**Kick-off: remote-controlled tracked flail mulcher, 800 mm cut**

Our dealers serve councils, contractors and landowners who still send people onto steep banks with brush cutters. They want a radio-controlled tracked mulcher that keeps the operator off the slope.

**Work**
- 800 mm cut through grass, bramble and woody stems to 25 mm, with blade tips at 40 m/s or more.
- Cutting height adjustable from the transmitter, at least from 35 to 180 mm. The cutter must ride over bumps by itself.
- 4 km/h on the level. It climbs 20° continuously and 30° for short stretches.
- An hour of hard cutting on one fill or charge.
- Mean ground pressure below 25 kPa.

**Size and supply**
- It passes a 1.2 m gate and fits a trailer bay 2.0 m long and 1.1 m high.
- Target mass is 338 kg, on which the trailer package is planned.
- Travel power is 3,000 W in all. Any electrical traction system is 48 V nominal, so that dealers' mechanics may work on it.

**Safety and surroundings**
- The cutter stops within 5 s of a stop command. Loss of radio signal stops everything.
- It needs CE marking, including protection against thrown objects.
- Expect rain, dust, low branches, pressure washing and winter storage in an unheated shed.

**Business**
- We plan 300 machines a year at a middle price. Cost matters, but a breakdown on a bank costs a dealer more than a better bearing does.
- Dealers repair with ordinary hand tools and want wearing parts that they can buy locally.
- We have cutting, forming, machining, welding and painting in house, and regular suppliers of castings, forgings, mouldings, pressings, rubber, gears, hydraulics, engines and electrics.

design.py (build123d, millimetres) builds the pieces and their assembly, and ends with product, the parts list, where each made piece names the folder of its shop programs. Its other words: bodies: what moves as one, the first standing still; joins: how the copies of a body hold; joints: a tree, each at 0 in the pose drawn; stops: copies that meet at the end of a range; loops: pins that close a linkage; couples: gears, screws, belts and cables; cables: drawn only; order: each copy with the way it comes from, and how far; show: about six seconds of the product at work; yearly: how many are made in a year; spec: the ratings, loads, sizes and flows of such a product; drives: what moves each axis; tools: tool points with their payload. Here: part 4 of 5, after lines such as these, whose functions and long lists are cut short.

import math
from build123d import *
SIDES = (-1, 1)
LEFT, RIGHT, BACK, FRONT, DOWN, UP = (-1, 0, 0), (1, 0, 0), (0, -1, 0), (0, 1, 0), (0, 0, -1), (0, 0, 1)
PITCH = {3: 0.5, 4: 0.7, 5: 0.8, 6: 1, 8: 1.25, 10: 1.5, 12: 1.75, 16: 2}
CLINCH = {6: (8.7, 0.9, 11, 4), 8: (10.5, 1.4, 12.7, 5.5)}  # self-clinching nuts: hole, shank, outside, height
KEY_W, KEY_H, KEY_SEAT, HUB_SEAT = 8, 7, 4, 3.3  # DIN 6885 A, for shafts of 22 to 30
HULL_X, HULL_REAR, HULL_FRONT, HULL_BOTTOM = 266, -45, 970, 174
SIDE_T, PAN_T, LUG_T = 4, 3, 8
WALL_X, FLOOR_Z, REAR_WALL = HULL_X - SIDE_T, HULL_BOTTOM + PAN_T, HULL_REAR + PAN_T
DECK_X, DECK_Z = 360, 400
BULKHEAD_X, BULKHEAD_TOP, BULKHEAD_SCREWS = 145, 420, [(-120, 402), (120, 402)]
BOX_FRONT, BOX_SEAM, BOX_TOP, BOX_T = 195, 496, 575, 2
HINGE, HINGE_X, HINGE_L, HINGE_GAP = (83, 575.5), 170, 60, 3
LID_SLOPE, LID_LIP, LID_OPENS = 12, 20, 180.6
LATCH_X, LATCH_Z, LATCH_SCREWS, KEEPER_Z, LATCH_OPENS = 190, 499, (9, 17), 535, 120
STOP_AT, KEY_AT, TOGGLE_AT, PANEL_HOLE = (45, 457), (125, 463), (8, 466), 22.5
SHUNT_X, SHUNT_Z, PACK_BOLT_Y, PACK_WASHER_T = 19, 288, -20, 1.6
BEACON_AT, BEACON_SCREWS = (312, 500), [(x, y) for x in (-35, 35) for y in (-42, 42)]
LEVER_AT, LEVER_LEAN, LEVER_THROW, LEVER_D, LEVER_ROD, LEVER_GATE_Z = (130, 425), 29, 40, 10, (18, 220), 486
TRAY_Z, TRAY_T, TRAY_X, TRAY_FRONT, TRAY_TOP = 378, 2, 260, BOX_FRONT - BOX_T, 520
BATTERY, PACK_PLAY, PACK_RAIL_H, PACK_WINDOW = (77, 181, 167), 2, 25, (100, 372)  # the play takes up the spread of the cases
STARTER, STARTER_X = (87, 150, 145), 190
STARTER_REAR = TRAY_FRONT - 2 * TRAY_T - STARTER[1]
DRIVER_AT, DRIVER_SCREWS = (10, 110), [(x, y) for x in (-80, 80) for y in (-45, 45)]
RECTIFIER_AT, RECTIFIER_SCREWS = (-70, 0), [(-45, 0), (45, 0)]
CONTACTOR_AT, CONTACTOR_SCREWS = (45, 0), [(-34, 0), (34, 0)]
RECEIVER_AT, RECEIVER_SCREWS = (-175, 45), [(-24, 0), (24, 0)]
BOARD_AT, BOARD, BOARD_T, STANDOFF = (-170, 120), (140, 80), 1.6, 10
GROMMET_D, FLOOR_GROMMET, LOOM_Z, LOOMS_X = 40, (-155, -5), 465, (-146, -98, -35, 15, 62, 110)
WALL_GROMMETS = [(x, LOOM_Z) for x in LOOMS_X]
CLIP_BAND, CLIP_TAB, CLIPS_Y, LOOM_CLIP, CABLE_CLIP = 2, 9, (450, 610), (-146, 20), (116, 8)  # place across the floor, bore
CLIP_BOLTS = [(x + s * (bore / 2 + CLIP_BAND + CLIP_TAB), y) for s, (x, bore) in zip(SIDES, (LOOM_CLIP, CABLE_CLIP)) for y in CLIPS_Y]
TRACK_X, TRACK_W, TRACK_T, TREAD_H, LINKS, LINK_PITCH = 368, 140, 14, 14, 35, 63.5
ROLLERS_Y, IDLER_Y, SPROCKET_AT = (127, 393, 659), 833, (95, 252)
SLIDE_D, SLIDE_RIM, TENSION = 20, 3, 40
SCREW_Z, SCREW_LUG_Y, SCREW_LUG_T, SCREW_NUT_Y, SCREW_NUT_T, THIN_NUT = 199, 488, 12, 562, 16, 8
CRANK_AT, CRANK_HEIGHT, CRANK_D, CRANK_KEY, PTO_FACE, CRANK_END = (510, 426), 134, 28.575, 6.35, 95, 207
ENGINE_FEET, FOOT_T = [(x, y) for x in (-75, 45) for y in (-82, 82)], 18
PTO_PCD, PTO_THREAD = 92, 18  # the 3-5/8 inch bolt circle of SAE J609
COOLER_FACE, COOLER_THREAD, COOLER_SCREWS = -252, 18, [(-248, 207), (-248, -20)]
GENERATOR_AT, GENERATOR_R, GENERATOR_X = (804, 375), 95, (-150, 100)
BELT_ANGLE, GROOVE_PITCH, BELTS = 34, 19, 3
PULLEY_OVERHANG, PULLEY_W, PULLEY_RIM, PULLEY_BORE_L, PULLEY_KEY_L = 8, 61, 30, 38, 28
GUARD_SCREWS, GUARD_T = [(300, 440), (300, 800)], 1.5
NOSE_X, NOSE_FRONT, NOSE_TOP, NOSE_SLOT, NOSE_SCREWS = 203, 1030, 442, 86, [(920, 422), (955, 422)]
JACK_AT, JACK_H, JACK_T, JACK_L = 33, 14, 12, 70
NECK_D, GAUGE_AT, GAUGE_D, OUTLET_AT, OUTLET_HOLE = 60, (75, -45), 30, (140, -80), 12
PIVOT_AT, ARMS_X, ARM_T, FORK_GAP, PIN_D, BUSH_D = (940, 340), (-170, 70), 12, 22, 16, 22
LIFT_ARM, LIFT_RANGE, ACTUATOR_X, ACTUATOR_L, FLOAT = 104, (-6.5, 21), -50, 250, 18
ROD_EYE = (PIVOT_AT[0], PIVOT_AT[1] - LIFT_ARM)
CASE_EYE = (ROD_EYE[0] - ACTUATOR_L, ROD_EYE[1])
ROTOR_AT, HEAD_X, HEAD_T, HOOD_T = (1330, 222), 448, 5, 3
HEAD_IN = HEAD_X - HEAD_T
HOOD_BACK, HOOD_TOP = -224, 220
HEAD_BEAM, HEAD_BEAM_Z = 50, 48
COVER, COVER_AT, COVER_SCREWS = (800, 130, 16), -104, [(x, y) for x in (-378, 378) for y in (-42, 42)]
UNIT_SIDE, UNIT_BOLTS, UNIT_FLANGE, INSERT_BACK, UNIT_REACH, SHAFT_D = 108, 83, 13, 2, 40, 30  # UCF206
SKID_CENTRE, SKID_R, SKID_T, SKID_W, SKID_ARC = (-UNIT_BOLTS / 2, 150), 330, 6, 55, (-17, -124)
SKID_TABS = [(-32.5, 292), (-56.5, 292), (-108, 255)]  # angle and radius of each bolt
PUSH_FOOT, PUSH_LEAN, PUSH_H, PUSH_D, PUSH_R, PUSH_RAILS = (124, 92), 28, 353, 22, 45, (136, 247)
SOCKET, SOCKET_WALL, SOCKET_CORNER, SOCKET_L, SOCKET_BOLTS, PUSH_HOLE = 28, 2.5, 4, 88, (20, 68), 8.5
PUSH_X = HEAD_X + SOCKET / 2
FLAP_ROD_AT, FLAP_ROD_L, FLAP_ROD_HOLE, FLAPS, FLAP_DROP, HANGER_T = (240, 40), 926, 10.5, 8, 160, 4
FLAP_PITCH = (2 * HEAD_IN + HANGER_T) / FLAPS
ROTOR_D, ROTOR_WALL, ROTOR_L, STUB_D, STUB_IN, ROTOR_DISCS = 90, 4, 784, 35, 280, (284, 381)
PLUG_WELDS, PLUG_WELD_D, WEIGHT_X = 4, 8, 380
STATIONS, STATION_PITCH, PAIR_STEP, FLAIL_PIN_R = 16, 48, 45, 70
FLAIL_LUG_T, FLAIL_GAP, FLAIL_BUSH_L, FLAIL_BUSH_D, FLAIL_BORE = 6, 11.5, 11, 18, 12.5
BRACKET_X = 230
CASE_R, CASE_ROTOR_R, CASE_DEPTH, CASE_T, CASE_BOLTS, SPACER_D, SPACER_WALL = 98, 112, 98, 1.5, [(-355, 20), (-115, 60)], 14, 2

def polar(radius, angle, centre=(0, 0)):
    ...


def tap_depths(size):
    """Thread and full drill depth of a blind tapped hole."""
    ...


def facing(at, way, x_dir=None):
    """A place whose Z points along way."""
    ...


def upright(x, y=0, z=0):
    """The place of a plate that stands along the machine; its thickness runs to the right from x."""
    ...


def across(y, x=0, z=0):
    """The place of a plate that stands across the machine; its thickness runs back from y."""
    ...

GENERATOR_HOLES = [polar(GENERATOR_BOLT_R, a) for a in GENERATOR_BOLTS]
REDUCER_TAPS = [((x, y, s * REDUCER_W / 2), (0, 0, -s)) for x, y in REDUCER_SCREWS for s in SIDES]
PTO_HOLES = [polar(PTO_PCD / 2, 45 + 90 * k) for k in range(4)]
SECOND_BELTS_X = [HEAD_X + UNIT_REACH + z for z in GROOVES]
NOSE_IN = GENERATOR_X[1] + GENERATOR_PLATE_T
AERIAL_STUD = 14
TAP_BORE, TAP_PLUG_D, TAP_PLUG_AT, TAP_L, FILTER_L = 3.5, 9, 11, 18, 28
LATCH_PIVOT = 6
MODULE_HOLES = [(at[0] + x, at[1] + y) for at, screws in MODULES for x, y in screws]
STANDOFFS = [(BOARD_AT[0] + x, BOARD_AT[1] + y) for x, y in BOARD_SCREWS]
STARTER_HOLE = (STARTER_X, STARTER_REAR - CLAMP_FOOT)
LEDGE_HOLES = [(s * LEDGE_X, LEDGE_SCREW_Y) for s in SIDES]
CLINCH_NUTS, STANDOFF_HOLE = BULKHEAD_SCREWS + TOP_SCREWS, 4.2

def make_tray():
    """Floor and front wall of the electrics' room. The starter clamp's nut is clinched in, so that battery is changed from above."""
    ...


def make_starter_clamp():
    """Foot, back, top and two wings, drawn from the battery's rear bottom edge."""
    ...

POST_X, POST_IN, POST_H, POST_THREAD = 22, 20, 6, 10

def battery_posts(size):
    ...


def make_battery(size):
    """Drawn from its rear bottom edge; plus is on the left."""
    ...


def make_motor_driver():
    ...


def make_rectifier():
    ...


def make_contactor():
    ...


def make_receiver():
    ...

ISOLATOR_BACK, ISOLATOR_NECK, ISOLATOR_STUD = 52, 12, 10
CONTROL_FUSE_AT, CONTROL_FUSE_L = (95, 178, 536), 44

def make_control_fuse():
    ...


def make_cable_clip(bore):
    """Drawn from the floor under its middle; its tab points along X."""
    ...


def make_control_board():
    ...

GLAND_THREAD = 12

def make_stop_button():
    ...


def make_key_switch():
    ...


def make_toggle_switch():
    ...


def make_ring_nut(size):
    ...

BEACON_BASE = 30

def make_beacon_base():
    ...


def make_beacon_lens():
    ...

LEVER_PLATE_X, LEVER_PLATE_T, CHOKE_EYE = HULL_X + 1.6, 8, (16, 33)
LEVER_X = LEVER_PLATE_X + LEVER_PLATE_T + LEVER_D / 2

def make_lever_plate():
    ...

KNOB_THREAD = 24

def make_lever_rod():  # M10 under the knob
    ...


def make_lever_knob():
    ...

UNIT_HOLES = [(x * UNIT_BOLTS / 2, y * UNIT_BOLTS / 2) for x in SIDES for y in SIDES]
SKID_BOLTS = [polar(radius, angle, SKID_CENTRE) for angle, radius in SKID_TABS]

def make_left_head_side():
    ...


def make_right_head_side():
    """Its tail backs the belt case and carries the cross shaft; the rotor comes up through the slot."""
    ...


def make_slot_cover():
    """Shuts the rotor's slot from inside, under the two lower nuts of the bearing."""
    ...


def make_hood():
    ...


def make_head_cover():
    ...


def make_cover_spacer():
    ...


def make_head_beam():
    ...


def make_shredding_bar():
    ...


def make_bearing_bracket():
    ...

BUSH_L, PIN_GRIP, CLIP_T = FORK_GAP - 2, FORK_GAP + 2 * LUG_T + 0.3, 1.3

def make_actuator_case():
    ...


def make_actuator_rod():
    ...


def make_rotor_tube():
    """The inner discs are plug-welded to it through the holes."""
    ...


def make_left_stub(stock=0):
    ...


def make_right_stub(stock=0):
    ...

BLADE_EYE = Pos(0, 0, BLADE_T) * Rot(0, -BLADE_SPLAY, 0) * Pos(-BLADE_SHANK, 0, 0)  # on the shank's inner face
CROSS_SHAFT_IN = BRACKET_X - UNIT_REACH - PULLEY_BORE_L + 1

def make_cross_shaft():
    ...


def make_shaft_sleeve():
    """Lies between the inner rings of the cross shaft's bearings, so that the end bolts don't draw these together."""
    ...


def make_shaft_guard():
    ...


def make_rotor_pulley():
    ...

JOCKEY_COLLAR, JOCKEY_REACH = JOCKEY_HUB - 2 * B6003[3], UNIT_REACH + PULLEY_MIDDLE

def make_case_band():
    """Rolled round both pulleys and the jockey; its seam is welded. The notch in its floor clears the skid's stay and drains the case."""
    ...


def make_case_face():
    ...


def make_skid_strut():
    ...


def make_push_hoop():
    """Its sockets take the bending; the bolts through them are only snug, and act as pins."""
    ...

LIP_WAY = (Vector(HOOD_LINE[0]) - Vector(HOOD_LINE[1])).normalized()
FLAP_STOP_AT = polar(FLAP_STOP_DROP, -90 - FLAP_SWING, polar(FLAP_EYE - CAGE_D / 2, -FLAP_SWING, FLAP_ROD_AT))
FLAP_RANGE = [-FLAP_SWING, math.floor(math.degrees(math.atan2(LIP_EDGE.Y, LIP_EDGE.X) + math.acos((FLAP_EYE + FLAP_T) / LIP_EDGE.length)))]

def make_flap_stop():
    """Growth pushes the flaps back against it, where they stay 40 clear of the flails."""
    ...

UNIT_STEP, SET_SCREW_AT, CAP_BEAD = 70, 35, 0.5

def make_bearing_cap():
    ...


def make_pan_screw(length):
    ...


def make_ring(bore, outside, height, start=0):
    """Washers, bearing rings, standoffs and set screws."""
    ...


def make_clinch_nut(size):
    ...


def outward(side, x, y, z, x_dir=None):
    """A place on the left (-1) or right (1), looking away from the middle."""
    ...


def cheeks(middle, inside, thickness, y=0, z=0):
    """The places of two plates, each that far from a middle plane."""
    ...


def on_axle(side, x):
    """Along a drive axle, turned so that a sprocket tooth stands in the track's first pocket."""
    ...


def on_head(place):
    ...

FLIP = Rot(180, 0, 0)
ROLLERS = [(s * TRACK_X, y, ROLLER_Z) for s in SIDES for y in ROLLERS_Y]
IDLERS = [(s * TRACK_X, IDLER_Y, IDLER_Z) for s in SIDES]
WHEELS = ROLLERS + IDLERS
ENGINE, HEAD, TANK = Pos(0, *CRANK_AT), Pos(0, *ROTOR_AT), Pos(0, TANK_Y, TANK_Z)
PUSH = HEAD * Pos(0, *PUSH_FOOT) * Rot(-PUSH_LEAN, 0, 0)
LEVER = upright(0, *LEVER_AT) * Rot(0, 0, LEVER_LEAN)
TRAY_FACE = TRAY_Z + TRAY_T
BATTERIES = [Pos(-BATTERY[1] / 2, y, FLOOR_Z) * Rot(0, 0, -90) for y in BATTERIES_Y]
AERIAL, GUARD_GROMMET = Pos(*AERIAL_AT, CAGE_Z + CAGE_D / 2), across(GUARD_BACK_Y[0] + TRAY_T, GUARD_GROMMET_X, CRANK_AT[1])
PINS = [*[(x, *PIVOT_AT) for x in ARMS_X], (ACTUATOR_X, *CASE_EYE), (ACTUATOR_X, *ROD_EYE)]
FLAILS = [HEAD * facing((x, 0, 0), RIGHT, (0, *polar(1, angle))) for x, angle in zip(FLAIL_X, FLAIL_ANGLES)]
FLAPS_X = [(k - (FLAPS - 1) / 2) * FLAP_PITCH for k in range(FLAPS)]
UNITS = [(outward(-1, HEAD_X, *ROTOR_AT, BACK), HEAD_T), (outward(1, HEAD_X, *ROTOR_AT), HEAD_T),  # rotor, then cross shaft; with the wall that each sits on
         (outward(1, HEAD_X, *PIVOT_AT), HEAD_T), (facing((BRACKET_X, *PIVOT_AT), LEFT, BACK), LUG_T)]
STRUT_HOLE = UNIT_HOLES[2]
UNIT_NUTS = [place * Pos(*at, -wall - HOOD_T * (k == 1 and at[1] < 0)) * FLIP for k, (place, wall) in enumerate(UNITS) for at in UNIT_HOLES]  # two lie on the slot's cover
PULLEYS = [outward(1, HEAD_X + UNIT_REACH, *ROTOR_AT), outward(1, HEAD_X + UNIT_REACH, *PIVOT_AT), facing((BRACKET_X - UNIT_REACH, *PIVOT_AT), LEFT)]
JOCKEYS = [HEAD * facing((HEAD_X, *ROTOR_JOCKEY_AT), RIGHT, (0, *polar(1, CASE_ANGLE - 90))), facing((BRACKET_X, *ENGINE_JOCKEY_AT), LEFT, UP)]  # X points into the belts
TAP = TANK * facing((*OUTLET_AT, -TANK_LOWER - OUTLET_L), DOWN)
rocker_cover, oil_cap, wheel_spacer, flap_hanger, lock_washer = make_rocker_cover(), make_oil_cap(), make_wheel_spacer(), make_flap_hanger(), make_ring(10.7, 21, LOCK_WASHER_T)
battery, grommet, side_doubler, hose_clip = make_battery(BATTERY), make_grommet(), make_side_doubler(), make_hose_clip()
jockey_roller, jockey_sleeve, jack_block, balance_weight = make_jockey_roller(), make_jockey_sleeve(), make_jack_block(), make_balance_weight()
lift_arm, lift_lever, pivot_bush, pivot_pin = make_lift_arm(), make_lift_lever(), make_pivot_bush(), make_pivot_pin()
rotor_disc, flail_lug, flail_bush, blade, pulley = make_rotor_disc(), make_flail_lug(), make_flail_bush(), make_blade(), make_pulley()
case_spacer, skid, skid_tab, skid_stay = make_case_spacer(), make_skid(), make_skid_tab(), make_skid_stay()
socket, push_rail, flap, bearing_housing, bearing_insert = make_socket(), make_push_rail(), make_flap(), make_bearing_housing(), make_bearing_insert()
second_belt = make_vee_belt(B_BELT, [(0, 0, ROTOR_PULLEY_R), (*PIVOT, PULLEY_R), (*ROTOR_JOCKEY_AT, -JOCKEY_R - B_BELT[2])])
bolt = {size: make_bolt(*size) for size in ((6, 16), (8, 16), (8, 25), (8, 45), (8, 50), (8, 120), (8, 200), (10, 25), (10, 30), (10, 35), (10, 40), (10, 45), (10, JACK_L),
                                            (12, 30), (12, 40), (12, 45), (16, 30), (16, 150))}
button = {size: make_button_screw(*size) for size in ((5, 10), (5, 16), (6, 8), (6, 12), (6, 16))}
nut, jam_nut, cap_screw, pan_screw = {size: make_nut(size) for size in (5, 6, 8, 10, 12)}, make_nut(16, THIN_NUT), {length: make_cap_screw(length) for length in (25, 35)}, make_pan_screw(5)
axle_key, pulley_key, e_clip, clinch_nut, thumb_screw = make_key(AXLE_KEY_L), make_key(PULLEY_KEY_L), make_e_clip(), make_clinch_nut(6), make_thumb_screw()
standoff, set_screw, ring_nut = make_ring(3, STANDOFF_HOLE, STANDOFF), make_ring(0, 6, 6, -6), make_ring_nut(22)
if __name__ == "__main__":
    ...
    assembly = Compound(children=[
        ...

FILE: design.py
        *[Pos(LOOM_CLIP[0], y, FLOOR_Z) * Rot(0, 0, 180) * make_cable_clip(LOOM_CLIP[1]) for y in CLIPS_Y],  # Loom clip
        *[Pos(CABLE_CLIP[0], y, FLOOR_Z) * make_cable_clip(CABLE_CLIP[1]) for y in CLIPS_Y],  # Cable clip
        *[Pos(x, y, FLOOR_Z + CLIP_BAND) * bolt[6, 16] for x, y in CLIP_BOLTS],  # Clip bolt
        *[Pos(x, y, HULL_BOTTOM) * FLIP * nut[6] for x, y in CLIP_BOLTS],  # Clip nut
        Pos(CONTROL_FUSE_AT) * make_control_fuse(),  # Control fuse-1
        Pos(0, 0, TRAY_Z) * make_tray(),  # Tray-1
        *[place * clinch_nut for place in [*[across(TRAY_FRONT - TRAY_T, x, z) for x, z in CLINCH_NUTS], *[upright(NOSE_IN + GUARD_T, *at) for at in NOSE_SCREWS]]],  # Clinch nut
        *[Pos(x, y, TRAY_FACE) * button[6, 8] for x, y in LEDGE_HOLES],  # Ledge screw
        *[facing((x, TRAY_FRONT + PAN_T, z), FRONT) * button[6, 12] for x, z in BULKHEAD_SCREWS],  # Bulkhead screw
        *[place * grommet for place in [Pos(*FLOOR_GROMMET, TRAY_Z), *[across(TRAY_FRONT, x, z) for x, z in WALL_GROMMETS], GUARD_GROMMET]],  # Grommet
        Pos(*DRIVER_AT, TRAY_FACE) * make_motor_driver(),  # Motor driver-1
        Pos(*RECTIFIER_AT, TRAY_FACE) * make_rectifier(),  # Rectifier-1
        Pos(*CONTACTOR_AT, TRAY_FACE) * make_contactor(),  # Contactor-1
        Pos(*RECEIVER_AT, TRAY_FACE) * make_receiver(),  # Receiver-1
        *[Pos(x, y, TRAY_Z) * FLIP * button[5, 10] for x, y in MODULE_HOLES],  # Module screw
        *[Pos(x, y, TRAY_Z) * standoff for x, y in STANDOFFS],  # Standoff
        Pos(*BOARD_AT, TRAY_Z + STANDOFF) * make_control_board(),  # Control board-1
        *[Pos(x, y, TRAY_Z + STANDOFF + BOARD_T) * make_pan_screw(8) for x, y in STANDOFFS],  # Board screw
        Pos(STARTER_X, STARTER_REAR, TRAY_FACE) * make_battery(STARTER),  # Starter battery-1
        Pos(STARTER_X, STARTER_REAR, TRAY_FACE) * make_starter_clamp(),  # Starter clamp-1
        Pos(*STARTER_HOLE, TRAY_FACE + BOX_T) * bolt[8, 16],  # Clamp bolt-1
        Pos(*STARTER_HOLE, TRAY_Z) * FLIP * make_clinch_nut(8),  # Clamp nut-1
        outward(-1, HULL_X, *STOP_AT) * make_stop_button(),  # Stop button-1
        outward(-1, HULL_X, *KEY_AT) * make_key_switch(),  # Key switch-1
        outward(-1, HULL_X, *TOGGLE_AT) * make_toggle_switch(),  # Beacon switch-1
        *[upright(-WALL_X, *at) * ring_nut for at in (STOP_AT, KEY_AT)],  # Switch nut
        upright(-WALL_X, *TOGGLE_AT) * make_ring_nut(12),  # Toggle nut-1
        Pos(-BEACON_AT[0], BEACON_AT[1], DECK_Z) * make_beacon_base(),  # Beacon base-1
        Pos(-BEACON_AT[0], BEACON_AT[1], DECK_Z + BEACON_BASE) * make_beacon_lens(),  # Beacon lens-1
        *[Pos(x - BEACON_AT[0], y + BEACON_AT[1], DECK_Z + 4) * button[5, 16] for x, y in BEACON_SCREWS],  # Beacon screw
        *[Pos(x - BEACON_AT[0], y + BEACON_AT[1], DECK_Z - SIDE_T) * FLIP * nut[5] for x, y in BEACON_SCREWS],  # Beacon nut
        LEVER * Pos(0, 0, LEVER_PLATE_X) * make_lever_plate(),  # Lever plate-1
        LEVER * facing((0, LEVER_ROD[0], LEVER_X), FRONT) * make_lever_rod(),  # Lever rod-1
        LEVER * facing((0, LEVER_ROD[1], LEVER_X), FRONT) * make_lever_knob(),  # Lever knob-1
        upright(HULL_X, *LEVER_AT) * make_ring(8.4, 16, 1.6),  # Friction washer-1
        upright(LEVER_PLATE_X + LEVER_PLATE_T, *LEVER_AT) * make_ring(8.4, 16, 0.5),  # Wave washer-1
        upright(LEVER_PLATE_X + LEVER_PLATE_T + 0.5, *LEVER_AT) * bolt[8, 25],  # Lever bolt-1
        facing((WALL_X, *LEVER_AT), LEFT) * nut[8],  # Lever nut-1

        HEAD * make_hood(),  # Hood-1
        HEAD * upright(-HEAD_X) * make_left_head_side(),  # Left head side-1
        HEAD * upright(HEAD_IN) * make_right_head_side(),  # Right head side-1
        HEAD * upright(HEAD_IN - HOOD_T) * make_slot_cover(),  # Slot cover-1
        HEAD * Pos(0, *FLAP_STOP_AT) * make_flap_stop(),  # Flap stop-1
        HEAD * Pos(0, HOOD_BACK - HEAD_BEAM / 2, HEAD_BEAM_Z + HEAD_BEAM / 2) * make_head_beam(),  # Head beam-1
        HEAD * across(HEAD_T / 2, 0, HOOD_TOP - HOOD_T) * make_shredding_bar(),  # Shredding bar-1
        *[HEAD * upright(x - ARM_T / 2) * lift_arm for x in ARMS_X],  # Lift arm
        *[HEAD * place * lift_lever for place in cheeks(ACTUATOR_X, FORK_GAP / 2, LUG_T)],  # Lift lever
        HEAD * upright(BRACKET_X) * make_bearing_bracket(),  # Bearing bracket-1
        *[PUSH * Pos(s * PUSH_X, 0, 0) * socket for s in SIDES],  # Socket
        *[facing((x + s * BUSH_L / 2, *PIVOT_AT), (-s, 0, 0)) * pivot_bush for s, x in zip(SIDES, ARMS_X)],  # Pivot bush
        *[facing((x - FORK_GAP / 2 - LUG_T, y, z), LEFT) * pivot_pin for x, y, z in PINS],  # Pivot pin
        *[facing((x - FORK_GAP / 2 - LUG_T + PIN_GRIP + 0.1, y, z), RIGHT, DOWN) * e_clip for x, y, z in PINS],  # Pin clip
        Pos(ACTUATOR_X, *CASE_EYE) * make_actuator_case(),  # Actuator case-1
        Pos(ACTUATOR_X, *ROD_EYE) * make_actuator_rod(),  # Actuator rod-1
        HEAD * Pos(0, COVER_AT, HOOD_TOP) * make_head_cover(),  # Head cover-1
        *[HEAD * Pos(x, COVER_AT + y, HOOD_TOP) * make_cover_spacer() for x, y in COVER_SCREWS],  # Cover spacer
        *[HEAD * Pos(x, COVER_AT + y, HOOD_TOP + COVER[2]) * button[6, 12] for x, y in COVER_SCREWS],  # Cover screw
        HEAD * make_rotor_tube(),  # Rotor tube-1
        *[outward(s, x, *ROTOR_AT) * rotor_disc for s in SIDES for x in ROTOR_DISCS],  # Rotor disc
        *[outward(s, WEIGHT_X, *ROTOR_AT, way) * balance_weight for s in SIDES for way in (UP, DOWN)],  # Balance weight
        outward(-1, STUB_IN, *ROTOR_AT) * make_left_stub(),  # Left stub-1
        outward(1, STUB_IN, *ROTOR_AT) * make_right_stub(),  # Right stub-1
        *[place * Pos(0, 0, z) * flail_lug for place in FLAILS for z in (-FLAIL_GAP / 2 - FLAIL_LUG_T, FLAIL_GAP / 2)],  # Flail lug
        *[place * Pos(FLAIL_PIN_R, 0, -FLAIL_BUSH_L / 2) * flail_bush for place in FLAILS],  # Flail bush
        *[place * Pos(FLAIL_PIN_R, 0, 0) * Rot(a, 0, 0) * Pos(0, 0, -0.25) * BLADE_EYE.inverse() * blade for place in FLAILS for a in (0, 180)],  # Blade
        *[place * Pos(FLAIL_PIN_R, 0, FLAIL_GAP / 2 + FLAIL_LUG_T) * bolt[12, 40] for place in FLAILS],  # Flail bolt
        *[place * Pos(FLAIL_PIN_R, 0, -FLAIL_GAP / 2 - FLAIL_LUG_T) * FLIP * nut[12] for place in FLAILS],  # Flail nut
        *[place * bearing_housing for place, _ in UNITS],  # Bearing housing
        *[place * bearing_insert for place, _ in UNITS],  # Bearing insert
        *[place * facing((0, SHAFT_D / 2 + 6, SET_SCREW_AT), FRONT) * set_screw for place, _ in UNITS],  # Set screw
        UNITS[0][0] * Pos(0, 0, 25) * make_bearing_cap(),  # Bearing cap-1
        *[place * Pos(*at, UNIT_FLANGE) * bolt[10, 35] for k, (place, _) in enumerate(UNITS) for at in UNIT_HOLES if k or at != STRUT_HOLE],  # Bearing bolt
        UNITS[0][0] * Pos(*STRUT_HOLE, UNIT_FLANGE + SKID_T) * bolt[10, 40],  # Strut bolt-1
        *[place * nut[10] for place in UNIT_NUTS],  # Bearing nut
        upright(CROSS_SHAFT_IN, *PIVOT_AT) * make_cross_shaft(),  # Cross shaft-1
        Pos(0, *PIVOT_AT) * make_shaft_sleeve(),  # Shaft sleeve-1
        Pos(0, *PIVOT_AT) * make_shaft_guard(),  # Shaft guard-1
        PULLEYS[0] * make_rotor_pulley(),  # Rotor pulley-1
        *[place * pulley for place in PULLEYS[1:]],  # Pulley
        *[place * Pos(SHAFT_D / 2 - KEY_SEAT, 0, PULLEY_BORE_L / 2) * pulley_key for place in PULLEYS],  # Pulley key
        *[HEAD * upright(x) * second_belt for x in SECOND_BELTS_X],  # Rotor belt
        HEAD * upright(HEAD_X) * make_case_band(),  # Case band-1
        HEAD * upright(HEAD_X + CASE_DEPTH) * make_case_face(),  # Case face-1
        *[HEAD * Pos(HEAD_X, *at) * case_spacer for at in CASE_BOLTS],  # Case spacer
        *[HEAD * upright(HEAD_X + CASE_DEPTH + CASE_T, *at) * bolt[8, 120] for at in CASE_BOLTS],  # Case bolt

        *[HEAD * facing((HEAD_IN, *at), LEFT) * nut[8] for at in CASE_BOLTS],  # Case nut
        *[HEAD * place * skid for place in cheeks(0, HEAD_X, SKID_W, *SKID_CENTRE)],  # Skid
        *[HEAD * cheeks(0, HEAD_X, SKID_T, *SKID_BOLTS[k])[side] * Rot(0, 0, SKID_TABS[k][0]) * skid_tab for side in (0, 1) for k in (0, 1)],  # Skid tab
        *[HEAD * place * Rot(0, 0, SKID_TABS[2][0]) * skid_stay for place in cheeks(0, HEAD_X, SKID_T, *SKID_BOLTS[2])],  # Skid stay
        HEAD * upright(-HEAD_X - UNIT_FLANGE - SKID_T, *UNIT_HOLES[0]) * Rot(0, 0, -90) * make_skid_strut(),  # Skid strut-1
        *[HEAD * outward(s, HEAD_X + SKID_T, *at) * bolt[12, 30] for s in SIDES for at in SKID_BOLTS],  # Skid bolt
        *[HEAD * outward(s, HEAD_IN, *at) * FLIP * nut[12] for s in SIDES for at in SKID_BOLTS],  # Skid nut
        PUSH * make_push_hoop(),  # Push hoop-1
        *[PUSH * Pos(0, 0, z) * push_rail for z in PUSH_RAILS],  # Push rail
        *[PUSH * outward(s, HEAD_X + SOCKET, 0, z) * bolt[8, 45] for s in SIDES for z in SOCKET_BOLTS],  # Push frame bolt
        *[PUSH * outward(s, HEAD_IN, 0, z) * FLIP * nut[8] for s in SIDES for z in SOCKET_BOLTS],  # Push frame nut
        *[HEAD * Pos(x, *FLAP_ROD_AT) * flap for x in FLAPS_X],  # Flap
        *[HEAD * facing((x + (FLAP_PITCH - HANGER_T) / 2, *FLAP_ROD_AT), RIGHT, (0, LIP_WAY.X, LIP_WAY.Y)) * flap_hanger for x in FLAPS_X[:-1]],  # Flap hanger
        HEAD * upright(FLAP_ROD_L / 2, *FLAP_ROD_AT) * make_ring(0, 10, FLAP_ROD_L, -FLAP_ROD_L),  # Flap rod-1
        *[HEAD * outward(s, HEAD_X, *FLAP_ROD_AT) * nut[10] for s in SIDES],  # Flap rod nut
    ])


# ---------------------------------------------------------------- the product

YELLOW, GREY, ZINC, BLACK = "#f7b500 paint", "#56656e paint", "zinc steel", "#262626 plastic"
S235, S355, DC01, C45, CHROMOLY, ALUMINIUM = "mild steel S235", "structural steel S355", "steel DC01", "steel C45", "alloy steel 42CrMo4", "aluminium 6061-T6"
SIDE_NAMES = ("left", "right")


def made(material, finish, *names, **more):
    return {name: {"folder": name.lower().replace(" ", "_"), "material": material, "finish": finish, **more} for name in names}


def standard(kind, *names, **more):
    return {name: {"bought": kind, **more} for name in names}


def unit(kind, finish, material, grams, threads=(), **more):
    return {"bought": kind, "finish": finish, "material": material, "grams": grams, **({"threads": list(threads)} if threads else {}), **more}


def thread(size, start, way, length, male=False, pitch=None):
    return {"male": male, "d": size, "pitch": pitch or PITCH[size], "from": list(start), "to": list(Vector(start) + Vector(way) * length)}


def base_threads(screws):
    """M5 holes in a module's base; brass inserts where that is plastic."""
    return [thread(5, (*at, 0), UP, 10) for at in screws]


def every(name, count):
    return [f"{name}-{k + 1}" for k in range(count)]


def of(index, *names, each=1):
    """The copies that belong to one of several like sub-assemblies, counted from 0."""
    return [f"{name}-{index * each + k + 1}" for name in names for k in range(each)]


def only(*names):
    return of(0, *names)


def joined(how, first, others):
    return [[first, other, how] for other in others]


def hinge(name, on, moves, at, axis=RIGHT, **more):
    return {"name": name, "type": "hinge", "on": on, "moves": moves, "at": list(at), "axis": list(axis), **more}


def put(copies, way=None, travel=None, **more):
    return {"put": [copies] if isinstance(copies, str) else copies, **({"from": list(way), "travel": travel} if way else {}), **more}


def group(name, *steps):
    return {"group": name, "steps": list(steps)}


def ends(copies, travel):
    """A left and a right copy, each from its own side."""
    return [put(copy, (s, 0, 0), travel) for copy, s in zip(copies, SIDES)]


ENGINE_NAME = "V-twin petrol engine 764 cc 19 kW, air-cooled, 12 V starter, run input and charging coil, with silencer"
GEARMOTOR = "brushless servo gearmotor 48 V 1500 W with brake and Hall sensors, worm reducer 063, 25:1"
GENERATOR = "permanent-magnet generator 48 V 2500 W with SPA pulley"
ACTUATOR = "linear actuator 12 V 96 W, 6000 N at 6 mm/s, static load 12000 N, stroke 50, self-locking screw, limit switches"
CLUTCH = "electromagnetic clutch-brake 12 V 48 W, 150 N m, brake 16 N m, bore 1-1/8 inch, three SPB grooves of 150"
FUEL_TAP = "quarter-turn fuel tap M10 with sealing washer"
FLANGE_UNIT, BEACON, BUTT_HINGE, LATCH = "flange bearing unit UCF206", "LED beacon 12 V 5 W", "weld-on steel butt hinge 60 x 40", "toggle latch with over-centre spring loop"

PIECES = {
    **made(S235, YELLOW, "Pan", "Bed cheek", "Frame rib", "Fork shoe", "Sheath lug", "Shaft guard", "Flap hanger", "Left deck", "Right deck", "Bulkhead", "Ledge", "End beam", "Track beam", "Sill", "Gusset", "Tow lug", "Engine bed",
           "Generator plate", "Pivot lug", "Actuator lug", "Lever gate", "Track frame", "Tension lug", "Idler fork", "Fork rib", "Box hood", "Box cheek", "Box rail",
           "Knob tab", "Lid", "Hood", "Head beam", "Socket", "Case spacer", "Cover spacer", "Front wall", "Battery rail", "Jockey post", "Jack block", "Drain cheek", "Flap stop",
           "Slot cover"),
    **made(S355, YELLOW, "Left hull side", "Right hull side", "Left head side", "Right head side", "Shredding bar", "Lift arm", "Lift lever", "Bearing bracket", "Side doubler"),
    **made(DC01, YELLOW, "Belt guard", "Guard back", "Nose guard", "Nose cheek", "Gutter", "Case band", "Case face"),
    **made(S235, GREY, "Wheel hub", "Roller disc", "Idler disc", "Rear post", "Front post", "Cage slope", "Side rail", "Rear bar", "Cross bar", "Post cap", "Foot plug", "Tank tab",
           "Aerial tab", "Push hoop", "Push rail", "Branch bar", "Branch lug"),
    **made(S355, GREY, "Skid", "Skid tab", "Skid stay", "Skid strut"),
    **made(DC01, GREY, "Cooler guard", "Head cover", "Flap"),
    **made(DC01, "#6b7276 paint", "Tank top", "Tank bottom"),
    **made(S235, "#6b7276 paint", "Filler neck", "Tank outlet"),
    **made(S355, "black paint", "Rotor tube", "Rotor disc", "Left stub", "Right stub", "Flail lug", "Balance weight"),
    **made(CHROMOLY, GREY, "Sprocket"),
    **made(CHROMOLY, "black paint", "Blade"),
    **made(C45, "blackened steel", "Drive axle", "Cross shaft", "Flail bush"),
    **made(C45, ZINC, "Roller axle", "Idler axle", "Sprocket hub", "Pivot pin", "Slide bush", "Jockey sleeve"),
    **made(S235, ZINC, "End washer", "Lever plate", "Wheel spacer", "Shaft sleeve", "Battery clamp"),
    **made(S355, ZINC, "Lever rod", threads=[thread(LEVER_D, (0, 0, LEVER_ROD[1] - LEVER_ROD[0]), DOWN, KNOB_THREAD, True)]),
    **made(DC01, ZINC, "Tray", "Starter clamp"),
    **made(ALUMINIUM, "aluminium", "Axle housing", "Pulley", "Rotor pulley", "Generator pulley", "Jockey roller"),
    **made("phosphor bronze", "bronze", "Pivot bush"),
    **made("stainless steel 304", "stainless steel", "Handle"),
    **made("FR4", "green plastic", "Control board"),
    **made(S235, YELLOW, "Tension nut", threads=[thread(16, (0, 0, 0), UP, SCREW_NUT_T)]),
    "Track": unit("rubber track 140 x 63.5 x 35, steel-corded", "#3a3b38 rubber", "rubber NR", 8000),
    "Generator belt": unit("cogged V-belt XPA 907", "black rubber", "rubber CR", 100),
    **{name: unit("cogged V-belt XPB 1400", "black rubber", "rubber CR", 250) for name in ("Engine belt", "Rotor belt")},  # fitted in matched sets
    "Worm reducer": unit(GEARMOTOR, "#8a9299 paint", "aluminium", 5600, [thread(8, at, way, 16) for at, way in REDUCER_TAPS]),
    "Reducer quill": unit(GEARMOTOR, "steel", "steel", 600),
    "Track motor": unit(GEARMOTOR, "black paint", "aluminium", 4200),
    "Engine block": unit(ENGINE_NAME, "#4a4c4a paint", "aluminium", 35800,
                         [*[thread(10, (*at, -CRANK_HEIGHT), UP, FOOT_T) for at in ENGINE_FEET], *[thread(8, (PTO_FACE, *at), LEFT, PTO_THREAD) for at in PTO_HOLES]]),
    "Crankshaft": unit(ENGINE_NAME, "steel", "steel", 1200, [thread(10, (0, 0, CRANK_END), DOWN, tap_depths(10)[0])]),
    "Engine shroud": unit(ENGINE_NAME, "#50534f plastic", "PA6-GF30", 2500, [thread(6, (COOLER_FACE, *at), RIGHT, COOLER_THREAD) for at in COOLER_SCREWS]),
    "Fan grille": unit(ENGINE_NAME, "#3a3c39 plastic", "PA6-GF30", 250),
    "Air cleaner": unit(ENGINE_NAME, "#5d625f plastic", "PA6-GF30", 1200),
    "Cleaner latch": unit(ENGINE_NAME, ZINC, "steel", 15),
    "Rocker cover": unit(ENGINE_NAME, "aluminium", "aluminium", 350),
    "Oil cap": unit(ENGINE_NAME, "#f59a0c plastic", "PA6-GF30", 20),
    "Fuel pump": unit(ENGINE_NAME, "white plastic", "PA6-GF30", 80),
    "Silencer": unit(ENGINE_NAME, "#2e2f2c paint", "steel", 4500),
    "Clutch": unit(CLUTCH, "steel", "steel", 6900),
    "Clutch field": unit(CLUTCH, ZINC, "steel", 1800),
    "Generator": unit(GENERATOR, "#5a5b56 paint", "aluminium", 9000, [thread(10, (*at, 0), DOWN, 26) for at in GENERATOR_HOLES]),
    "Generator rotor": unit(GENERATOR, "steel", "steel", 1500),
    "Actuator case": unit(ACTUATOR, "black paint", "aluminium", 3000),
    "Actuator rod": unit(ACTUATOR, "stainless steel", "stainless steel", 600),
    "Bearing housing": unit(FLANGE_UNIT, "#8296a0 paint", "cast iron", 850),
    "Bearing insert": unit(FLANGE_UNIT, "steel", "bearing steel", 250, [thread(6, (0, 22, SET_SCREW_AT), BACK, 7)]),
    "Bearing cap": unit("snap-on end cap for a 206 bearing unit", BLACK, "PP", 25),
    "Traction battery": unit("sealed lead-acid battery 12 V 17 Ah", BLACK, "ABS", 5000, [thread(5, post, DOWN, POST_THREAD) for post in battery_posts(BATTERY)]),
    "Battery tape": unit("self-adhesive cellular rubber tape 10 x 3", "black rubber", "rubber EPDM", 5),
    "Battery pad": unit("self-adhesive rubber strip 30 x 4", "black rubber", "rubber EPDM", 45),
    "Starter battery": unit("sealed lead-acid starter battery 12 V 12 Ah", BLACK, "ABS", 4200),
    "Motor driver": unit("two-channel brushless motor driver 48 V 2 x 70 A with brake outputs", "black anodised aluminium", "aluminium", 1000, base_threads(DRIVER_SCREWS)),
    "Rectifier": unit("three-phase rectifier and charge regulator 48 V 50 A, with a shunt input that holds the charging current to 5 A", "aluminium", "aluminium", 400, base_threads(RECTIFIER_SCREWS)),
    "Contactor": unit("sealed DC contactor 48 V 150 A, coil 12 V", BLACK, "PA6-GF30", 300, base_threads(CONTACTOR_SCREWS)),
    "Receiver": unit("radio receiver 2.4 GHz 5 V, ten channels, fail-safe, SMA aerial socket", BLACK, "ABS", 40, base_threads(RECEIVER_SCREWS)),
    "Aerial": unit("sealed puck aerial 2.4 GHz with M12 stud and coaxial lead", BLACK, "ABS", 70, [thread(12, (0, 0, 0), DOWN, AERIAL_STUD, True, 1)]),
    "Main fuse": unit("battery terminal fuse 58 V 125 A, slow, on its capped holder", BLACK, "copper", 90),
    "Shunt": unit("current shunt 150 A 75 mV in its holder", BLACK, "PA6-GF30", 110, base_threads([(s * SHUNT_X, 0) for s in SIDES])),
    "Isolator": unit("battery isolator switch 60 V 200 A, 22 mm", BLACK, "PA6-GF30", 160, [thread(22, (0, 0, 0), UP, ISOLATOR_NECK, True, 1)]),
    "Control fuse": unit("in-line blade fuse 32 V 20 A in its holder", BLACK, "PA6", 15),
    "Loom clip": unit("rubber-lined cable clip DIN 3016, 20 x 15", ZINC, "steel", 14),
    "Cable clip": unit("rubber-lined cable clip DIN 3016, 8 x 15", ZINC, "steel", 9),
    "Stop button": unit("emergency stop switch 22 mm, 12 V 20 A, latching", "#f03a22 plastic", "PA6", 50, [thread(22, (0, 0, 0), DOWN, 40, True, 1)]),
    "Key switch": unit("key switch 22 mm, 12 V 20 A", BLACK, "PA6", 60, [thread(22, (0, 0, 0), DOWN, 40, True, 1)]),
    "Beacon switch": unit("sealed toggle switch 12 mm, 12 V 5 A", "chrome", "brass", 20, [thread(12, (0, 0, 0), DOWN, 24, True, 1)]),
    **{name: unit("panel nut M22 x 1", BLACK, "PA6", 3, [thread(22, (0, 0, 0), UP, 4, pitch=1)]) for name in ("Switch nut", "Isolator nut")},
    **{name: unit("panel nut M12 x 1", "chrome", "brass", 4, [thread(12, (0, 0, 0), UP, 4, pitch=1)]) for name in ("Toggle nut", "Aerial nut")},
    "Beacon base": unit(BEACON, BLACK, "ABS", 150),
    "Beacon lens": unit(BEACON, "#ff7a08 plastic", "PC", 80),
    "Filler cap": unit("vented fuel cap M60 x 2", "chrome", "steel", 110, [thread(NECK_D, (0, 0, -12), UP, 12, pitch=2)]),
    "Fuel gauge": unit("push-in float gauge with its sealing collar", BLACK, "rubber NBR", 50),
    "Fuel tap": unit(FUEL_TAP, "chrome", "brass", 30, [thread(10, (0, 0, 0), DOWN, 10, True)]),
    "Tap plug": unit(FUEL_TAP, "chrome", "brass", 8),
    "Fuel filter": unit("in-line fuel filter for 5 mm hose", "white plastic", "PA6", 15),
    "Hose clip": unit("spring band hose clip 8 x 6", ZINC, "spring steel", 1, flexible=True),
    "Fixed leaf": unit(BUTT_HINGE, YELLOW, "mild steel S235", 18),
    "Moving leaf": unit(BUTT_HINGE, YELLOW, "mild steel S235", 11),
    "Latch base": unit(LATCH, "chrome", "steel", 6),
    "Latch lever": unit(LATCH, "chrome", "steel", 8),
    "Latch keeper": unit("weld-on keeper for a toggle latch", "stainless steel", "stainless steel 304", 1),
    "Thumb screw": unit("thumb screw M6 x 10", BLACK, "steel", 6, [thread(6, (0, 0, 0), DOWN, 10, True)]),
    "Lever knob": unit("tapered knob M10", BLACK, "PP", 15, [thread(LEVER_D, (0, 0, 0), DOWN, KNOB_THREAD - 4)]),
    "Grommet": unit("rubber grommet 40", "black rubber", "rubber EPDM", 6),
    "Gland": unit("cable gland M16 x 1.5", BLACK, "PA6", 6, [thread(16, (0, 0, 0), DOWN, GLAND_THREAD, True, 1.5)]),
    "Gland nut": unit("gland lock nut M16 x 1.5", BLACK, "PA6", 2, [thread(16, (0, 0, 0), UP, 4, pitch=1.5)]),
    **{name: unit("wedge-locking washer pair M10, 21 x 2.5", ZINC, "steel", 4) for name in ("End lock washer", "Engine washer", "Generator washer", "Cage washer", "Jockey washer")},
    "Clamp nut": unit("self-clinching nut M8 for a 10.5 hole", ZINC, "steel", 4, [thread(8, (0, 0, CLINCH[8][3]), DOWN, CLINCH[8][3] + CLINCH[8][1])]),
    "Axle circlip": unit("circlip DIN 471 25 x 1.2", "blackened steel", "spring steel", 2, flexible=True),
    "Jockey circlip": unit("circlip DIN 471 17 x 1", "blackened steel", "spring steel", 1, flexible=True),
    "Axle key": unit("parallel key DIN 6885 A 8 x 7 x 40", "steel", "steel C45", 17),
    "Pulley key": unit("parallel key DIN 6885 A 8 x 7 x 28", "steel", "steel C45", 12),
    "Engine key": unit("parallel key 1/4 inch x 95", "steel", "steel C45", 30),
    # Bearings are sealed (2RS). Bolts are 8.8. But for the thumb screws, one that has neither lock nut nor locking washer goes in with medium thread locker.
    **standard("BEARING 6205", "Wheel bearing outer", "Wheel bearing inner", "Axle bearing outer", "Axle bearing inner"),
    **standard("BEARING 6003", "Jockey bearing outer", "Jockey bearing inner"),  # with C4 clearance, for their tight seats
    **standard("ISO4017 M6x16", "Tank bolt", "Clip bolt", "Nose bolt"), **standard("ISO4017 M8x16", "Clamp bolt", "Guard back bolt"), **standard("ISO4017 M8x200", "Battery bolt"),
    **standard("ISO4017 M8x25", "Lever bolt"), **standard("ISO4017 M8x45", "Push frame bolt"), **standard("ISO4017 M8x50", "Branch bolt"), **standard("ISO4017 M8x120", "Case bolt"),
    **standard("ISO4017 M10x25", "End bolt", "Engine bolt", "Generator bolt", "Cage bolt"), **standard("ISO4017 M10x35", "Bearing bolt"),
    **standard("ISO4017 M10x40", "Strut bolt"), **standard("ISO4017 M10x30", "Jockey bolt"), **standard("ISO4017 M10x45", "Stay bolt"),
    **standard(f"ISO4017 M10x{JACK_L}", "Jack screw"), **standard("ISO4017 M12x30", "Skid bolt"),
    **standard("ISO4017 M12x40", "Flail bolt"), **standard("ISO4017 M12x45", "Idler bolt"), **standard("ISO4017 M16x30", "Roller bolt"),
    **standard("ISO4017 M16x150", "Tension screw"), **standard("ISO4762 M8x25", "Sprocket screw", finish=ZINC), **standard("ISO4762 M8x35", "Housing screw", finish=ZINC),
    **standard("ISO7380 M5x16", "Beacon screw", finish=ZINC), **standard("ISO7380 M5x10", "Handle screw", "Fuse screw", "Shunt screw", "Module screw", finish=ZINC),
    **standard("ISO7380 M6x8", "Ledge screw"), **standard("ISO7380 M6x12", "Cover screw", "Box screw", "Bulkhead screw"),
    **standard("ISO7380 M6x16", "Belt guard screw", "Cooler guard screw"), **standard("ISO7045 M3x5", "Latch screw"),
    **standard("ISO7045 M3x8", "Board screw"), **standard("ISO4026 M6x6", "Set screw"), **standard(f"ROD M10x{FLAP_ROD_L}", "Flap rod"),
    **standard("ISO7040 M5", "Beacon nut"), **standard("ISO7040 M6", "Tank nut", "Belt guard nut", "Clip nut"),
    **standard("ISO7040 M8", "Lever nut", "Case nut", "Push frame nut", "Branch nut"),
    **standard("ISO7040 M10", "Bearing nut", "Stay nut", "Flap rod nut"), **standard("ISO7040 M12", "Flail nut", "Skid nut"),
    **standard("ISO4035 M16", "Thrust nut"), **standard("NYLON M8", "Friction washer"), **standard("ISO7089 M8", "Battery washer"),
    **standard("DIN137 M8", "Wave washer"), **standard("DIN6799 12", "Pin clip"), **standard("CLINCH M6", "Clinch nut"), **standard("STANDOFF M3x10", "Standoff"),
}

ENGINE_PARTS = [*only("Engine block", "Crankshaft", "Engine shroud", "Fan grille", "Air cleaner", "Fuel pump", "Silencer"), *of(0, "Rocker cover", "Cleaner latch", each=2), *every("Oil cap", 3)]
ROLLER_NAMES = [f"{side} {place} roller" for side in SIDE_NAMES for place in ("rear", "middle", "front")]
WHEEL_NAMES = ROLLER_NAMES + [f"{side} idler" for side in SIDE_NAMES]
WHEEL_DISCS = [of(k, "Roller disc", each=2) for k in range(6)] + [of(k, "Idler disc", each=2) for k in range(2)]
WHEEL_AXLES = every("Roller axle", 6) + every("Idler axle", 2)
JOCKEY_NAMES = ("rotor jockey", "engine jockey")

BODIES = {
    "hull": only("Pan"),
    **{name: [*of(k, "Wheel hub"), *WHEEL_DISCS[k], *of(k, "Wheel bearing outer", each=2)] for k, name in enumerate(WHEEL_NAMES)},
    **{f"{side} sprocket": [*of(k, "Reducer quill", "Drive axle", "Axle circlip", "Axle bearing inner", "Sprocket hub", "Sprocket", "End washer", "End lock washer", "End bolt"),
                            *of(k, "Axle key", each=2), *of(k, "Sprocket screw", each=4)] for k, side in enumerate(SIDE_NAMES)},
    **{f"{side} fork": [*of(k, "Idler fork", "Tension nut", "Idler axle"), *of(k, "Fork rib", "Fork shoe", "Slide bush", "Idler bolt", each=2),
                        *of(6 + k, "Wheel bearing inner", each=2)] for k, side in enumerate(SIDE_NAMES)},
    **{f"{side} tension screw": [*of(k, "Tension screw"), *of(k, "Thrust nut", each=2)] for k, side in enumerate(SIDE_NAMES)},
    "crankshaft": [*only("Crankshaft", "Engine key", "Generator pulley", "Clutch"), *of(5, "End washer", "End lock washer", "End bolt")],
    "generator rotor": only("Generator rotor"),
    "actuator case": only("Actuator case"),
    "actuator rod": only("Actuator rod"),
    "head": [*only("Hood", "Left head side", "Right head side", "Head beam", "Shredding bar", "Bearing bracket", "Head cover", "Bearing cap", "Strut bolt", "Jockey sleeve",
                   "Jockey circlip", "Jockey bolt", "Jockey washer", "Jack block", "Jack screw", "Case band", "Case face", "Skid strut", "Push hoop", "Flap rod", "Flap stop",
                   "Slot cover", "Shaft guard"),
             *of(6, "End washer"), *every("Flap hanger", FLAPS - 1), *every("Rotor belt", BELTS),
             *of(0, "Lift arm", "Lift lever", "Socket", "Pivot bush", "Jockey bearing inner", "Case spacer", "Case bolt", "Case nut", "Skid", "Skid stay",
                 "Push rail", "Flap rod nut", each=2),
             *of(0, "Cover spacer", "Cover screw", "Bearing housing", "Skid tab", "Push frame bolt", "Push frame nut", each=4), *of(0, "Skid bolt", "Skid nut", each=6),
             *every("Bearing bolt", 15), *every("Bearing nut", 16), *of(3, "Pivot pin", "Pin clip")],
    "cross shaft": [*only("Cross shaft", "Shaft sleeve"), *of(1, "Bearing insert", "Set screw", each=2), *every("Pulley", 2), *of(1, "Pulley key"), *of(2, "Pulley key"),
                    *of(3, "End washer", "End lock washer", "End bolt"), *of(4, "End washer", "End lock washer", "End bolt")],
    "rotor": [*only("Rotor tube", "Left stub", "Right stub", "Rotor pulley", "Pulley key"), *of(0, "Rotor disc", "Balance weight", each=4), *every("Flail lug", 2 * STATIONS),
              *of(0, "Flail bush", "Flail bolt", "Flail nut", each=STATIONS), *of(0, "Bearing insert", "Set screw", each=2), *of(2, "End washer", "End lock washer", "End bolt")],
    **{name: [*of(k, "Jockey roller"), *of(k, "Jockey bearing outer", each=2)] for k, name in enumerate(JOCKEY_NAMES)},
    **{f"flail {k + 1}": of(k, "Blade", each=2) for k in range(STATIONS)},
    **{f"flap {k + 1}": of(k, "Flap") for k in range(FLAPS)},
    "lid": [*only("Lid", "Handle"), *of(0, "Moving leaf", "Handle screw", "Latch keeper", each=2)],
    **{f"{side} latch": of(k, "Latch lever") for k, side in enumerate(SIDE_NAMES)},
    "choke lever": only("Lever plate", "Lever rod", "Lever knob"),
    "tap plug": only("Tap plug"),
}

JOINS = [
    # MIG fillets, but for the tank's seam weld and the TIG welds of hinges and keepers
    *joined("weld", "Pan-1", [*only("Left hull side", "Right hull side", "Bulkhead", "Front wall", "Engine bed", "Generator plate", "Jockey post"),
                              *of(0, "Ledge", "End beam", "Track beam", "Bed cheek", "Actuator lug", "Side doubler", "Battery rail", each=2), *of(0, "Tow lug", "Pivot lug", each=4)]),
    ["Generator plate-1", "Front wall-1", "weld"], ["Jockey post-1", "Jack block-2", "weld"], *joined("weld", "Engine bed-1", of(0, "Bed cheek", "Actuator lug", each=2)),
    *joined("weld", "Left hull side-1", [*only("Left deck", "Sill", "Side doubler", "Front wall"), *of(0, "Gusset", each=2)]),
    *joined("weld", "Right hull side-1", [*only("Right deck", "Lever gate", "Sheath lug", "Generator plate", "Jockey post"), *of(1, "Sill", "Side doubler"), *of(1, "Gusset", each=2)]),
    *[join for k in (0, 1) for join in [
        *joined("weld", f"Track frame-{k + 1}", [*every("Track beam", 2), *of(k, "Sill", "Tension lug", "Frame rib")]), *joined("weld", f"Sill-{k + 1}", of(k, "Gusset", each=2)),
        *joined("weld", f"Idler fork-{k + 1}", [*of(k, "Tension nut"), *of(k, "Fork rib", "Fork shoe", each=2)]), *joined("weld", f"Tension nut-{k + 1}", of(k, "Fork rib", each=2)),
        *joined("press", f"Axle housing-{k + 1}", of(k, "Axle bearing outer")), *joined("press", f"Drive axle-{k + 1}", of(k, "Axle bearing inner")),
        *joined("snap", f"Drive axle-{k + 1}", of(k, "Axle circlip")),
        *joined("weld", f"Rear post-{k + 1}", [*of(k, "Side rail", "Post cap", "Foot plug"), "Rear bar-1", "Cross bar-3"]),
        *joined("weld", f"Side rail-{k + 1}", [*of(k, "Cage slope"), *every("Cross bar", 2)]),
        *joined("weld", f"Front post-{k + 1}", [*of(k, "Cage slope"), *of(2 + k, "Foot plug")]),
        *joined("weld", ("Box cheek-1", "Drain cheek-1")[k], only("Box hood", "Box rail", "Gutter")),
        *joined("press", f"Jockey roller-{k + 1}", of(k, "Jockey bearing outer", each=2)),
        *joined("snap", f"Jockey sleeve-{k + 1}", of(k, "Jockey circlip")),
        *joined("weld", f"Skid-{k + 1}", [*of(k, "Skid tab", each=2), *of(k, "Skid stay")]),
        *joined("press", f"Lift arm-{k + 1}", of(k, "Pivot bush"))]],
    *[join for k in range(len(WHEELS)) for join in [
        *joined("weld", f"Wheel hub-{k + 1}", WHEEL_DISCS[k]), *joined("press", f"Wheel hub-{k + 1}", of(k, "Wheel bearing outer", each=2)),
        *joined("press", WHEEL_AXLES[k], of(k, "Wheel bearing inner", each=2))]],
    *joined("weld", "Rear bar-1", ["Tank tab-1", "Tank tab-3"]), *joined("weld", "Cross bar-1", ["Tank tab-2", "Tank tab-4"]), ["Side rail-2", "Aerial tab-1", "weld"],
    *joined("weld", "Cross bar-3", of(0, "Branch lug", each=6)), *joined("weld", "Cross bar-2", of(1, "Branch lug", each=6)),
    *joined("weld", "Tank top-1", only("Tank bottom", "Filler neck")), ["Tank bottom-1", "Tank outlet-1", "weld"], ["Tank top-1", "Fuel gauge-1", "snap"],
    *joined("weld", "Box rail-1", every("Knob tab", 2)), *joined("weld", "Box hood-1", every("Fixed leaf", 2)), *joined("weld", "Lid-1", of(0, "Moving leaf", "Latch keeper", each=2)),
    *joined("press", "Tray-1", [*every("Clinch nut", 4), "Clamp nut-1", *every("Standoff", 6)]), *joined("snap", "Tray-1", every("Grommet", 7)),
    ["Guard back-1", "Grommet-8", "snap"], ["Battery clamp-1", "Battery pad-1", "glue"],
    *[[*of(k, "Traction battery", "Battery tape"), "glue"] for k in range(len(BATTERIES))],
    ["Nose guard-1", "Nose cheek-1", "weld"], *joined("press", "Nose guard-1", of(2, "Clinch nut", each=2)),
    ["Lever plate-1", "Lever rod-1", "weld"],
    *joined("weld", "Hood-1", only("Left head side", "Right head side", "Head beam", "Shredding bar")),
    *joined("weld", "Head beam-1", [*only("Left head side", "Right head side", "Bearing bracket"), *of(0, "Lift arm", "Lift lever", each=2)]),
    *joined("weld", "Left head side-1", only("Socket", "Flap stop")), *joined("weld", "Right head side-1", ["Socket-2", *only("Shaft guard", "Flap stop", "Jack block")]),
    ["Skid-1", "Skid strut-1", "weld"],
    *joined("weld", "Hood-1", [*every("Cover spacer", 4), *every("Flap hanger", FLAPS - 1)]),
    *joined("weld", "Push hoop-1", every("Push rail", 2)), *joined("weld", "Case face-1", [*only("Case band"), *every("Case spacer", 2)]),
    *joined("weld", "Rotor tube-1", [*of(0, "Rotor disc", "Balance weight", each=4), *every("Flail lug", 2 * STATIONS)]),
    *joined("weld", "Left stub-1", of(0, "Rotor disc", each=2)), *joined("weld", "Right stub-1", of(1, "Rotor disc", each=2)),
    ["Bearing housing-1", "Bearing cap-1", "snap"],
    *[[f"Pivot pin-{k + 1}", f"Pin clip-{k + 1}", "snap"] for k in range(len(PINS))],
]


def actuator_stroke(lift):
    return math.dist(CASE_EYE, polar(LIFT_ARM, lift - 90, PIVOT_AT)) - ACTUATOR_L


STROKE = [round(actuator_stroke(lift), 1) for lift in LIFT_RANGE]

JOINTS = [
    *[hinge(f"{side} track", "hull", f"{side} sprocket", (s * TRACK_X, *SPROCKET_AT), LEFT) for side, s in zip(SIDE_NAMES, SIDES)],
    *[hinge(name, "hull", name, at, LEFT) for name, at in zip(ROLLER_NAMES, ROLLERS)],
    # The taut track ends a tensioner's range at 0; slots and screw leave 40 more for its stretch.
    # Once it is set, the thrust nuts are drawn tight on the lug, which locks the screw
    *[{"name": f"{side} tensioner", "type": "slide", "on": "hull", "moves": f"{side} fork", "at": list(at), "axis": list(FRONT), "range": [-TENSION, 0]} for side, at in zip(SIDE_NAMES, IDLERS)],
    *[hinge(f"{side} tension screw", "hull", f"{side} tension screw", (s * TRACK_X, SCREW_LUG_Y, SCREW_Z), BACK, range=[-360 * TENSION / PITCH[16], 0]) for side, s in zip(SIDE_NAMES, SIDES)],
    *[hinge(f"{side} idler", f"{side} fork", f"{side} idler", at, LEFT) for side, at in zip(SIDE_NAMES, IDLERS)],
    # The generator and the jockeys are also set in their slots to tighten the belts, and clamped there by their bolts
    hinge("engine", "hull", "crankshaft", (PTO_FACE, *CRANK_AT)),
    hinge("generator", "hull", "generator rotor", (GENERATOR_X[1], *GENERATOR_AT)),
    hinge("head lift", "hull", "head", (ARMS_X[0], *PIVOT_AT), range=list(LIFT_RANGE)),
    hinge("actuator swing", "hull", "actuator case", (ACTUATOR_X, *CASE_EYE), range=[-1, 3]),
    {"name": "lift actuator", "type": "slide", "on": "actuator case", "moves": "actuator rod", "at": [ACTUATOR_X, *ROD_EYE], "axis": list(FRONT), "range": STROKE},
    hinge("cross shaft", "head", "cross shaft", (HEAD_X, *PIVOT_AT)),
    hinge("rotor", "head", "rotor", (0, *ROTOR_AT)),
    *[hinge(name, on, name, (place * Pos(0, 0, JOCKEY_REACH)).position) for name, on, place in zip(JOCKEY_NAMES, ("head", "hull"), JOCKEYS)],
    *[hinge(f"flail {k + 1}", "rotor", f"flail {k + 1}", (place * Pos(FLAIL_PIN_R, 0, 0)).position, slack=True) for k, place in enumerate(FLAILS)],
    *[hinge(f"flap {k + 1}", "head", f"flap {k + 1}", (x, *on_head(FLAP_ROD_AT)), range=FLAP_RANGE, slack=True) for k, x in enumerate(FLAPS_X)],
    *[hinge(f"{side} latch", "hull", f"{side} latch", (s * LATCH_X, HULL_REAR - LATCH_PIVOT, LATCH_Z), range=[0, LATCH_OPENS], holds_by=of(k, "Latch base", "Latch lever"))
      for k, (side, s) in enumerate(zip(SIDE_NAMES, SIDES))],
    hinge("lid", "hull", "lid", (0, *HINGE), LEFT, range=[0, LID_OPENS], after={"left latch": 90, "right latch": 90}, holds_by="hand"),
    hinge("choke lever", "hull", "choke lever", (LEVER_PLATE_X, *LEVER_AT), LEFT, range=[0, LEVER_THROW], holds_by=only("Wave washer", "Lever plate")),
    hinge("fuel tap", "hull", "tap plug", (TAP * Pos(0, 0, TAP_PLUG_AT)).position, FRONT, range=[0, 90], holds_by=only("Fuel tap", "Tap plug")),
]

COUPLES = [
    *[{"follows": name, "drive": f"{SIDE_NAMES[side]} track", "between": [WHEEL_DISCS[k][0], f"Sprocket-{side + 1}"], "belt": f"Track-{side + 1}"}
      for k, (name, side) in enumerate(zip(WHEEL_NAMES, (0, 0, 0, 1, 1, 1, 0, 1))) if "middle" not in name],
    *[{"follows": f"{side} tensioner", "drive": f"{side} tension screw", "ratio": PITCH[16] / 360, "between": of(k, "Tension nut", "Tension screw")} for k, side in enumerate(SIDE_NAMES)],
    {"follows": "generator", "drive": "engine", "between": only("Generator rotor", "Generator pulley"), "belt": "Generator belt-1"},
    {"follows": "cross shaft", "drive": "engine", "between": ["Pulley-2", "Clutch-1"], "belt": "Engine belt-1"},
    {"follows": "rotor", "drive": "cross shaft", "between": ["Rotor pulley-1", "Pulley-1"], "belt": "Rotor belt-1"},
    {"follows": "rotor jockey", "drive": "cross shaft", "between": ["Jockey roller-1", "Pulley-1"], "belt": "Rotor belt-1", "crossed": True},
    {"follows": "engine jockey", "drive": "engine", "between": ["Jockey roller-2", "Clutch-1"], "belt": "Engine belt-1", "crossed": True},
]


def bearing_steps(hub, axle, outers, inners, travel):
    return [put(hub), put([outers[0], inners[0]], LEFT, 30), put(axle, RIGHT, travel), put([outers[1], inners[1]], RIGHT, 60)]


def wheel_group(k):
    steps = bearing_steps(f"Wheel hub-{k + 1}", WHEEL_AXLES[k], of(k, "Wheel bearing outer", each=2), of(k, "Wheel bearing inner", each=2), 120)
    spacers = ends(of(k, "Wheel spacer", each=2), 25) if k < len(ROLLERS) else []
    return group(WHEEL_NAMES[k], steps[0], *ends(WHEEL_DISCS[k], 30), *steps[1:], *spacers)


def track_unit_steps(k):
    side, out, inward = SIDE_NAMES[k], (SIDES[k], 0, 0), (-SIDES[k], 0, 0)
    keyway = on_axle(SIDES[k], 0).x_axis.direction
    rollers = [step for n in range(3 * k, 3 * k + 3) for step in [wheel_group(n), put("@" + WHEEL_NAMES[n], DOWN, 110), *ends(of(n, "Roller bolt", each=2), 32)]]
    return [
        *rollers, wheel_group(6 + k),
        group(f"{side} fork", put(of(k, "Idler fork")), put(of(k, "Tension nut"), UP, 30), put(of(k, "Fork rib", each=2), UP, 30), *ends(of(k, "Fork shoe", each=2), 20),
              put("@" + WHEEL_NAMES[6 + k], FRONT, 130),
              *[step for name in ("Slide bush", "Idler bolt") for step in ends(of(k, name, each=2), 50)]),
        put(of(k, "Tension screw"), BACK, 160), *[put(nut, FRONT, 160) for nut in of(k, "Thrust nut", each=2)], put(f"@{side} fork", FRONT, 400),
        put(of(k, "Worm reducer", "Reducer quill", "Track motor"), path=[[-6 * SIDES[k], 0, 0], [0, 0, 330]]),
        group(f"{side} axle", put(of(k, "Drive axle")), put(f"Axle key-{2 * k + 1}", keyway, 15)), put(f"@{side} axle", out, 290), put(of(k, "Axle circlip"), inward, 20),
        group(f"{side} housing", put(of(k, "Axle housing")), put(of(k, "Axle bearing outer", "Axle bearing inner"), inward, 70)), put(f"@{side} housing", out, 130),
        put(of(k, "Housing screw", each=4), out, 40), put(f"Axle key-{2 * k + 2}", keyway, 15), put(of(k, "Sprocket hub"), out, 60),
        put(of(k, "Sprocket"), path=[[15 * SIDES[k], 0, 0], [0, 0, 35], [100 * SIDES[k], 0, 0]]), put(of(k, "Sprocket screw", each=4), out, 30),
        put(of(k, "End washer"), out, 20), put(of(k, "End lock washer"), out, 20), put(of(k, "End bolt"), out, 30)]


def flail_steps(k):
    radial = FLAILS[k].x_axis.direction
    return [group(f"flail {k + 1}", put(of(k, "Flail bush")), put(f"Blade-{2 * k + 1}", LEFT, 20), put(f"Blade-{2 * k + 2}", RIGHT, 20)), put(f"@flail {k + 1}", radial, 40),
            put(of(k, "Flail bolt"), RIGHT, 42), put(of(k, "Flail nut"), LEFT, 18)]


def pulley_steps(k, pulley, way):
    return [put(of(k, "Pulley key"), FRONT, 12), put(pulley, way, 55), put(of(k + 2, "End washer"), way, 20), put(of(k + 2, "End lock washer"), way, 15),
            put(of(k + 2, "End bolt"), way, 45)]


def jockey_steps(k, way, travel):
    """The jockey comes that way; its bolt goes in from behind the plate, and its jack screw from below."""
    name, behind, below = JOCKEY_NAMES[k], -JOCKEYS[k].z_axis.direction, -JOCKEYS[k].x_axis.direction
    outers, inners = [of(k, f"Jockey bearing {ring}", each=2) for ring in ("outer", "inner")]
    return [group(name, put(of(k, "Jockey roller")), put([outers[0], inners[0]], behind, 40), put([outers[1], inners[1]], -behind, 40), put(of(k, "Jockey sleeve"), behind, 60),
                  put(of(k, "Jockey circlip"), -behind, 20)),
            put(of(6 + k, "End washer"), way, travel), put("@" + name, way, travel), put(of(k, "Jockey washer"), behind, 40), put(of(k, "Jockey bolt"), behind, 50),
            put(of(k, "Jack screw"), below, 140)]


def pin_steps(k):
    return [put(of(k, "Pivot pin"), LEFT, 48), put(of(k, "Pin clip"), UP, 30)]


LEAN = (0, *polar(1, 90 - PUSH_LEAN))
LID_UP = (0, *polar(1, 90 + LID_SLOPE))

HEAD_STEPS = [
    put("Hood-1"), put("Shredding bar-1", DOWN, 300), put("Head beam-1", BACK, 60), *ends(only("Left head side", "Right head side"), 30), *ends(every("Socket", 2), 30),
    put("Flap stop-1", DOWN, 150), put("Jack block-1", RIGHT, 20),
    put([*of(0, "Lift arm", "Lift lever", each=2), "Bearing bracket-1"], BACK, 80), put("Shaft guard-1", BACK, 80),
    put(every("Flap hanger", FLAPS - 1), DOWN, 60), put(every("Cover spacer", 4), UP, 20), *ends(every("Pivot bush", 2), 30),
    *[group(f"{side} stub", put(f"{side.title()} stub-1"), put(f"Rotor disc-{2 * k + 1}", (-s, 0, 0), 30), put(f"Rotor disc-{2 * k + 2}", (s, 0, 0), 160))
      for k, (side, s) in enumerate(zip(SIDE_NAMES, SIDES))],

    group("rotor", put("Rotor tube-1"), *ends(["@left stub", "@right stub"], 110),
          *[put(of(k, "Flail lug", each=2), place.x_axis.direction, 30) for k, place in enumerate(FLAILS)], *[step for k in range(STATIONS - 1) for step in flail_steps(k)],
          put(every("Balance weight", 4)[::2], UP, 30), put(every("Balance weight", 4)[1::2], DOWN, 30)),
    put("@rotor", path=[[48, 0, 0], [0, 0, -340]]), *flail_steps(STATIONS - 1), put("Slot cover-1", DOWN, 160),
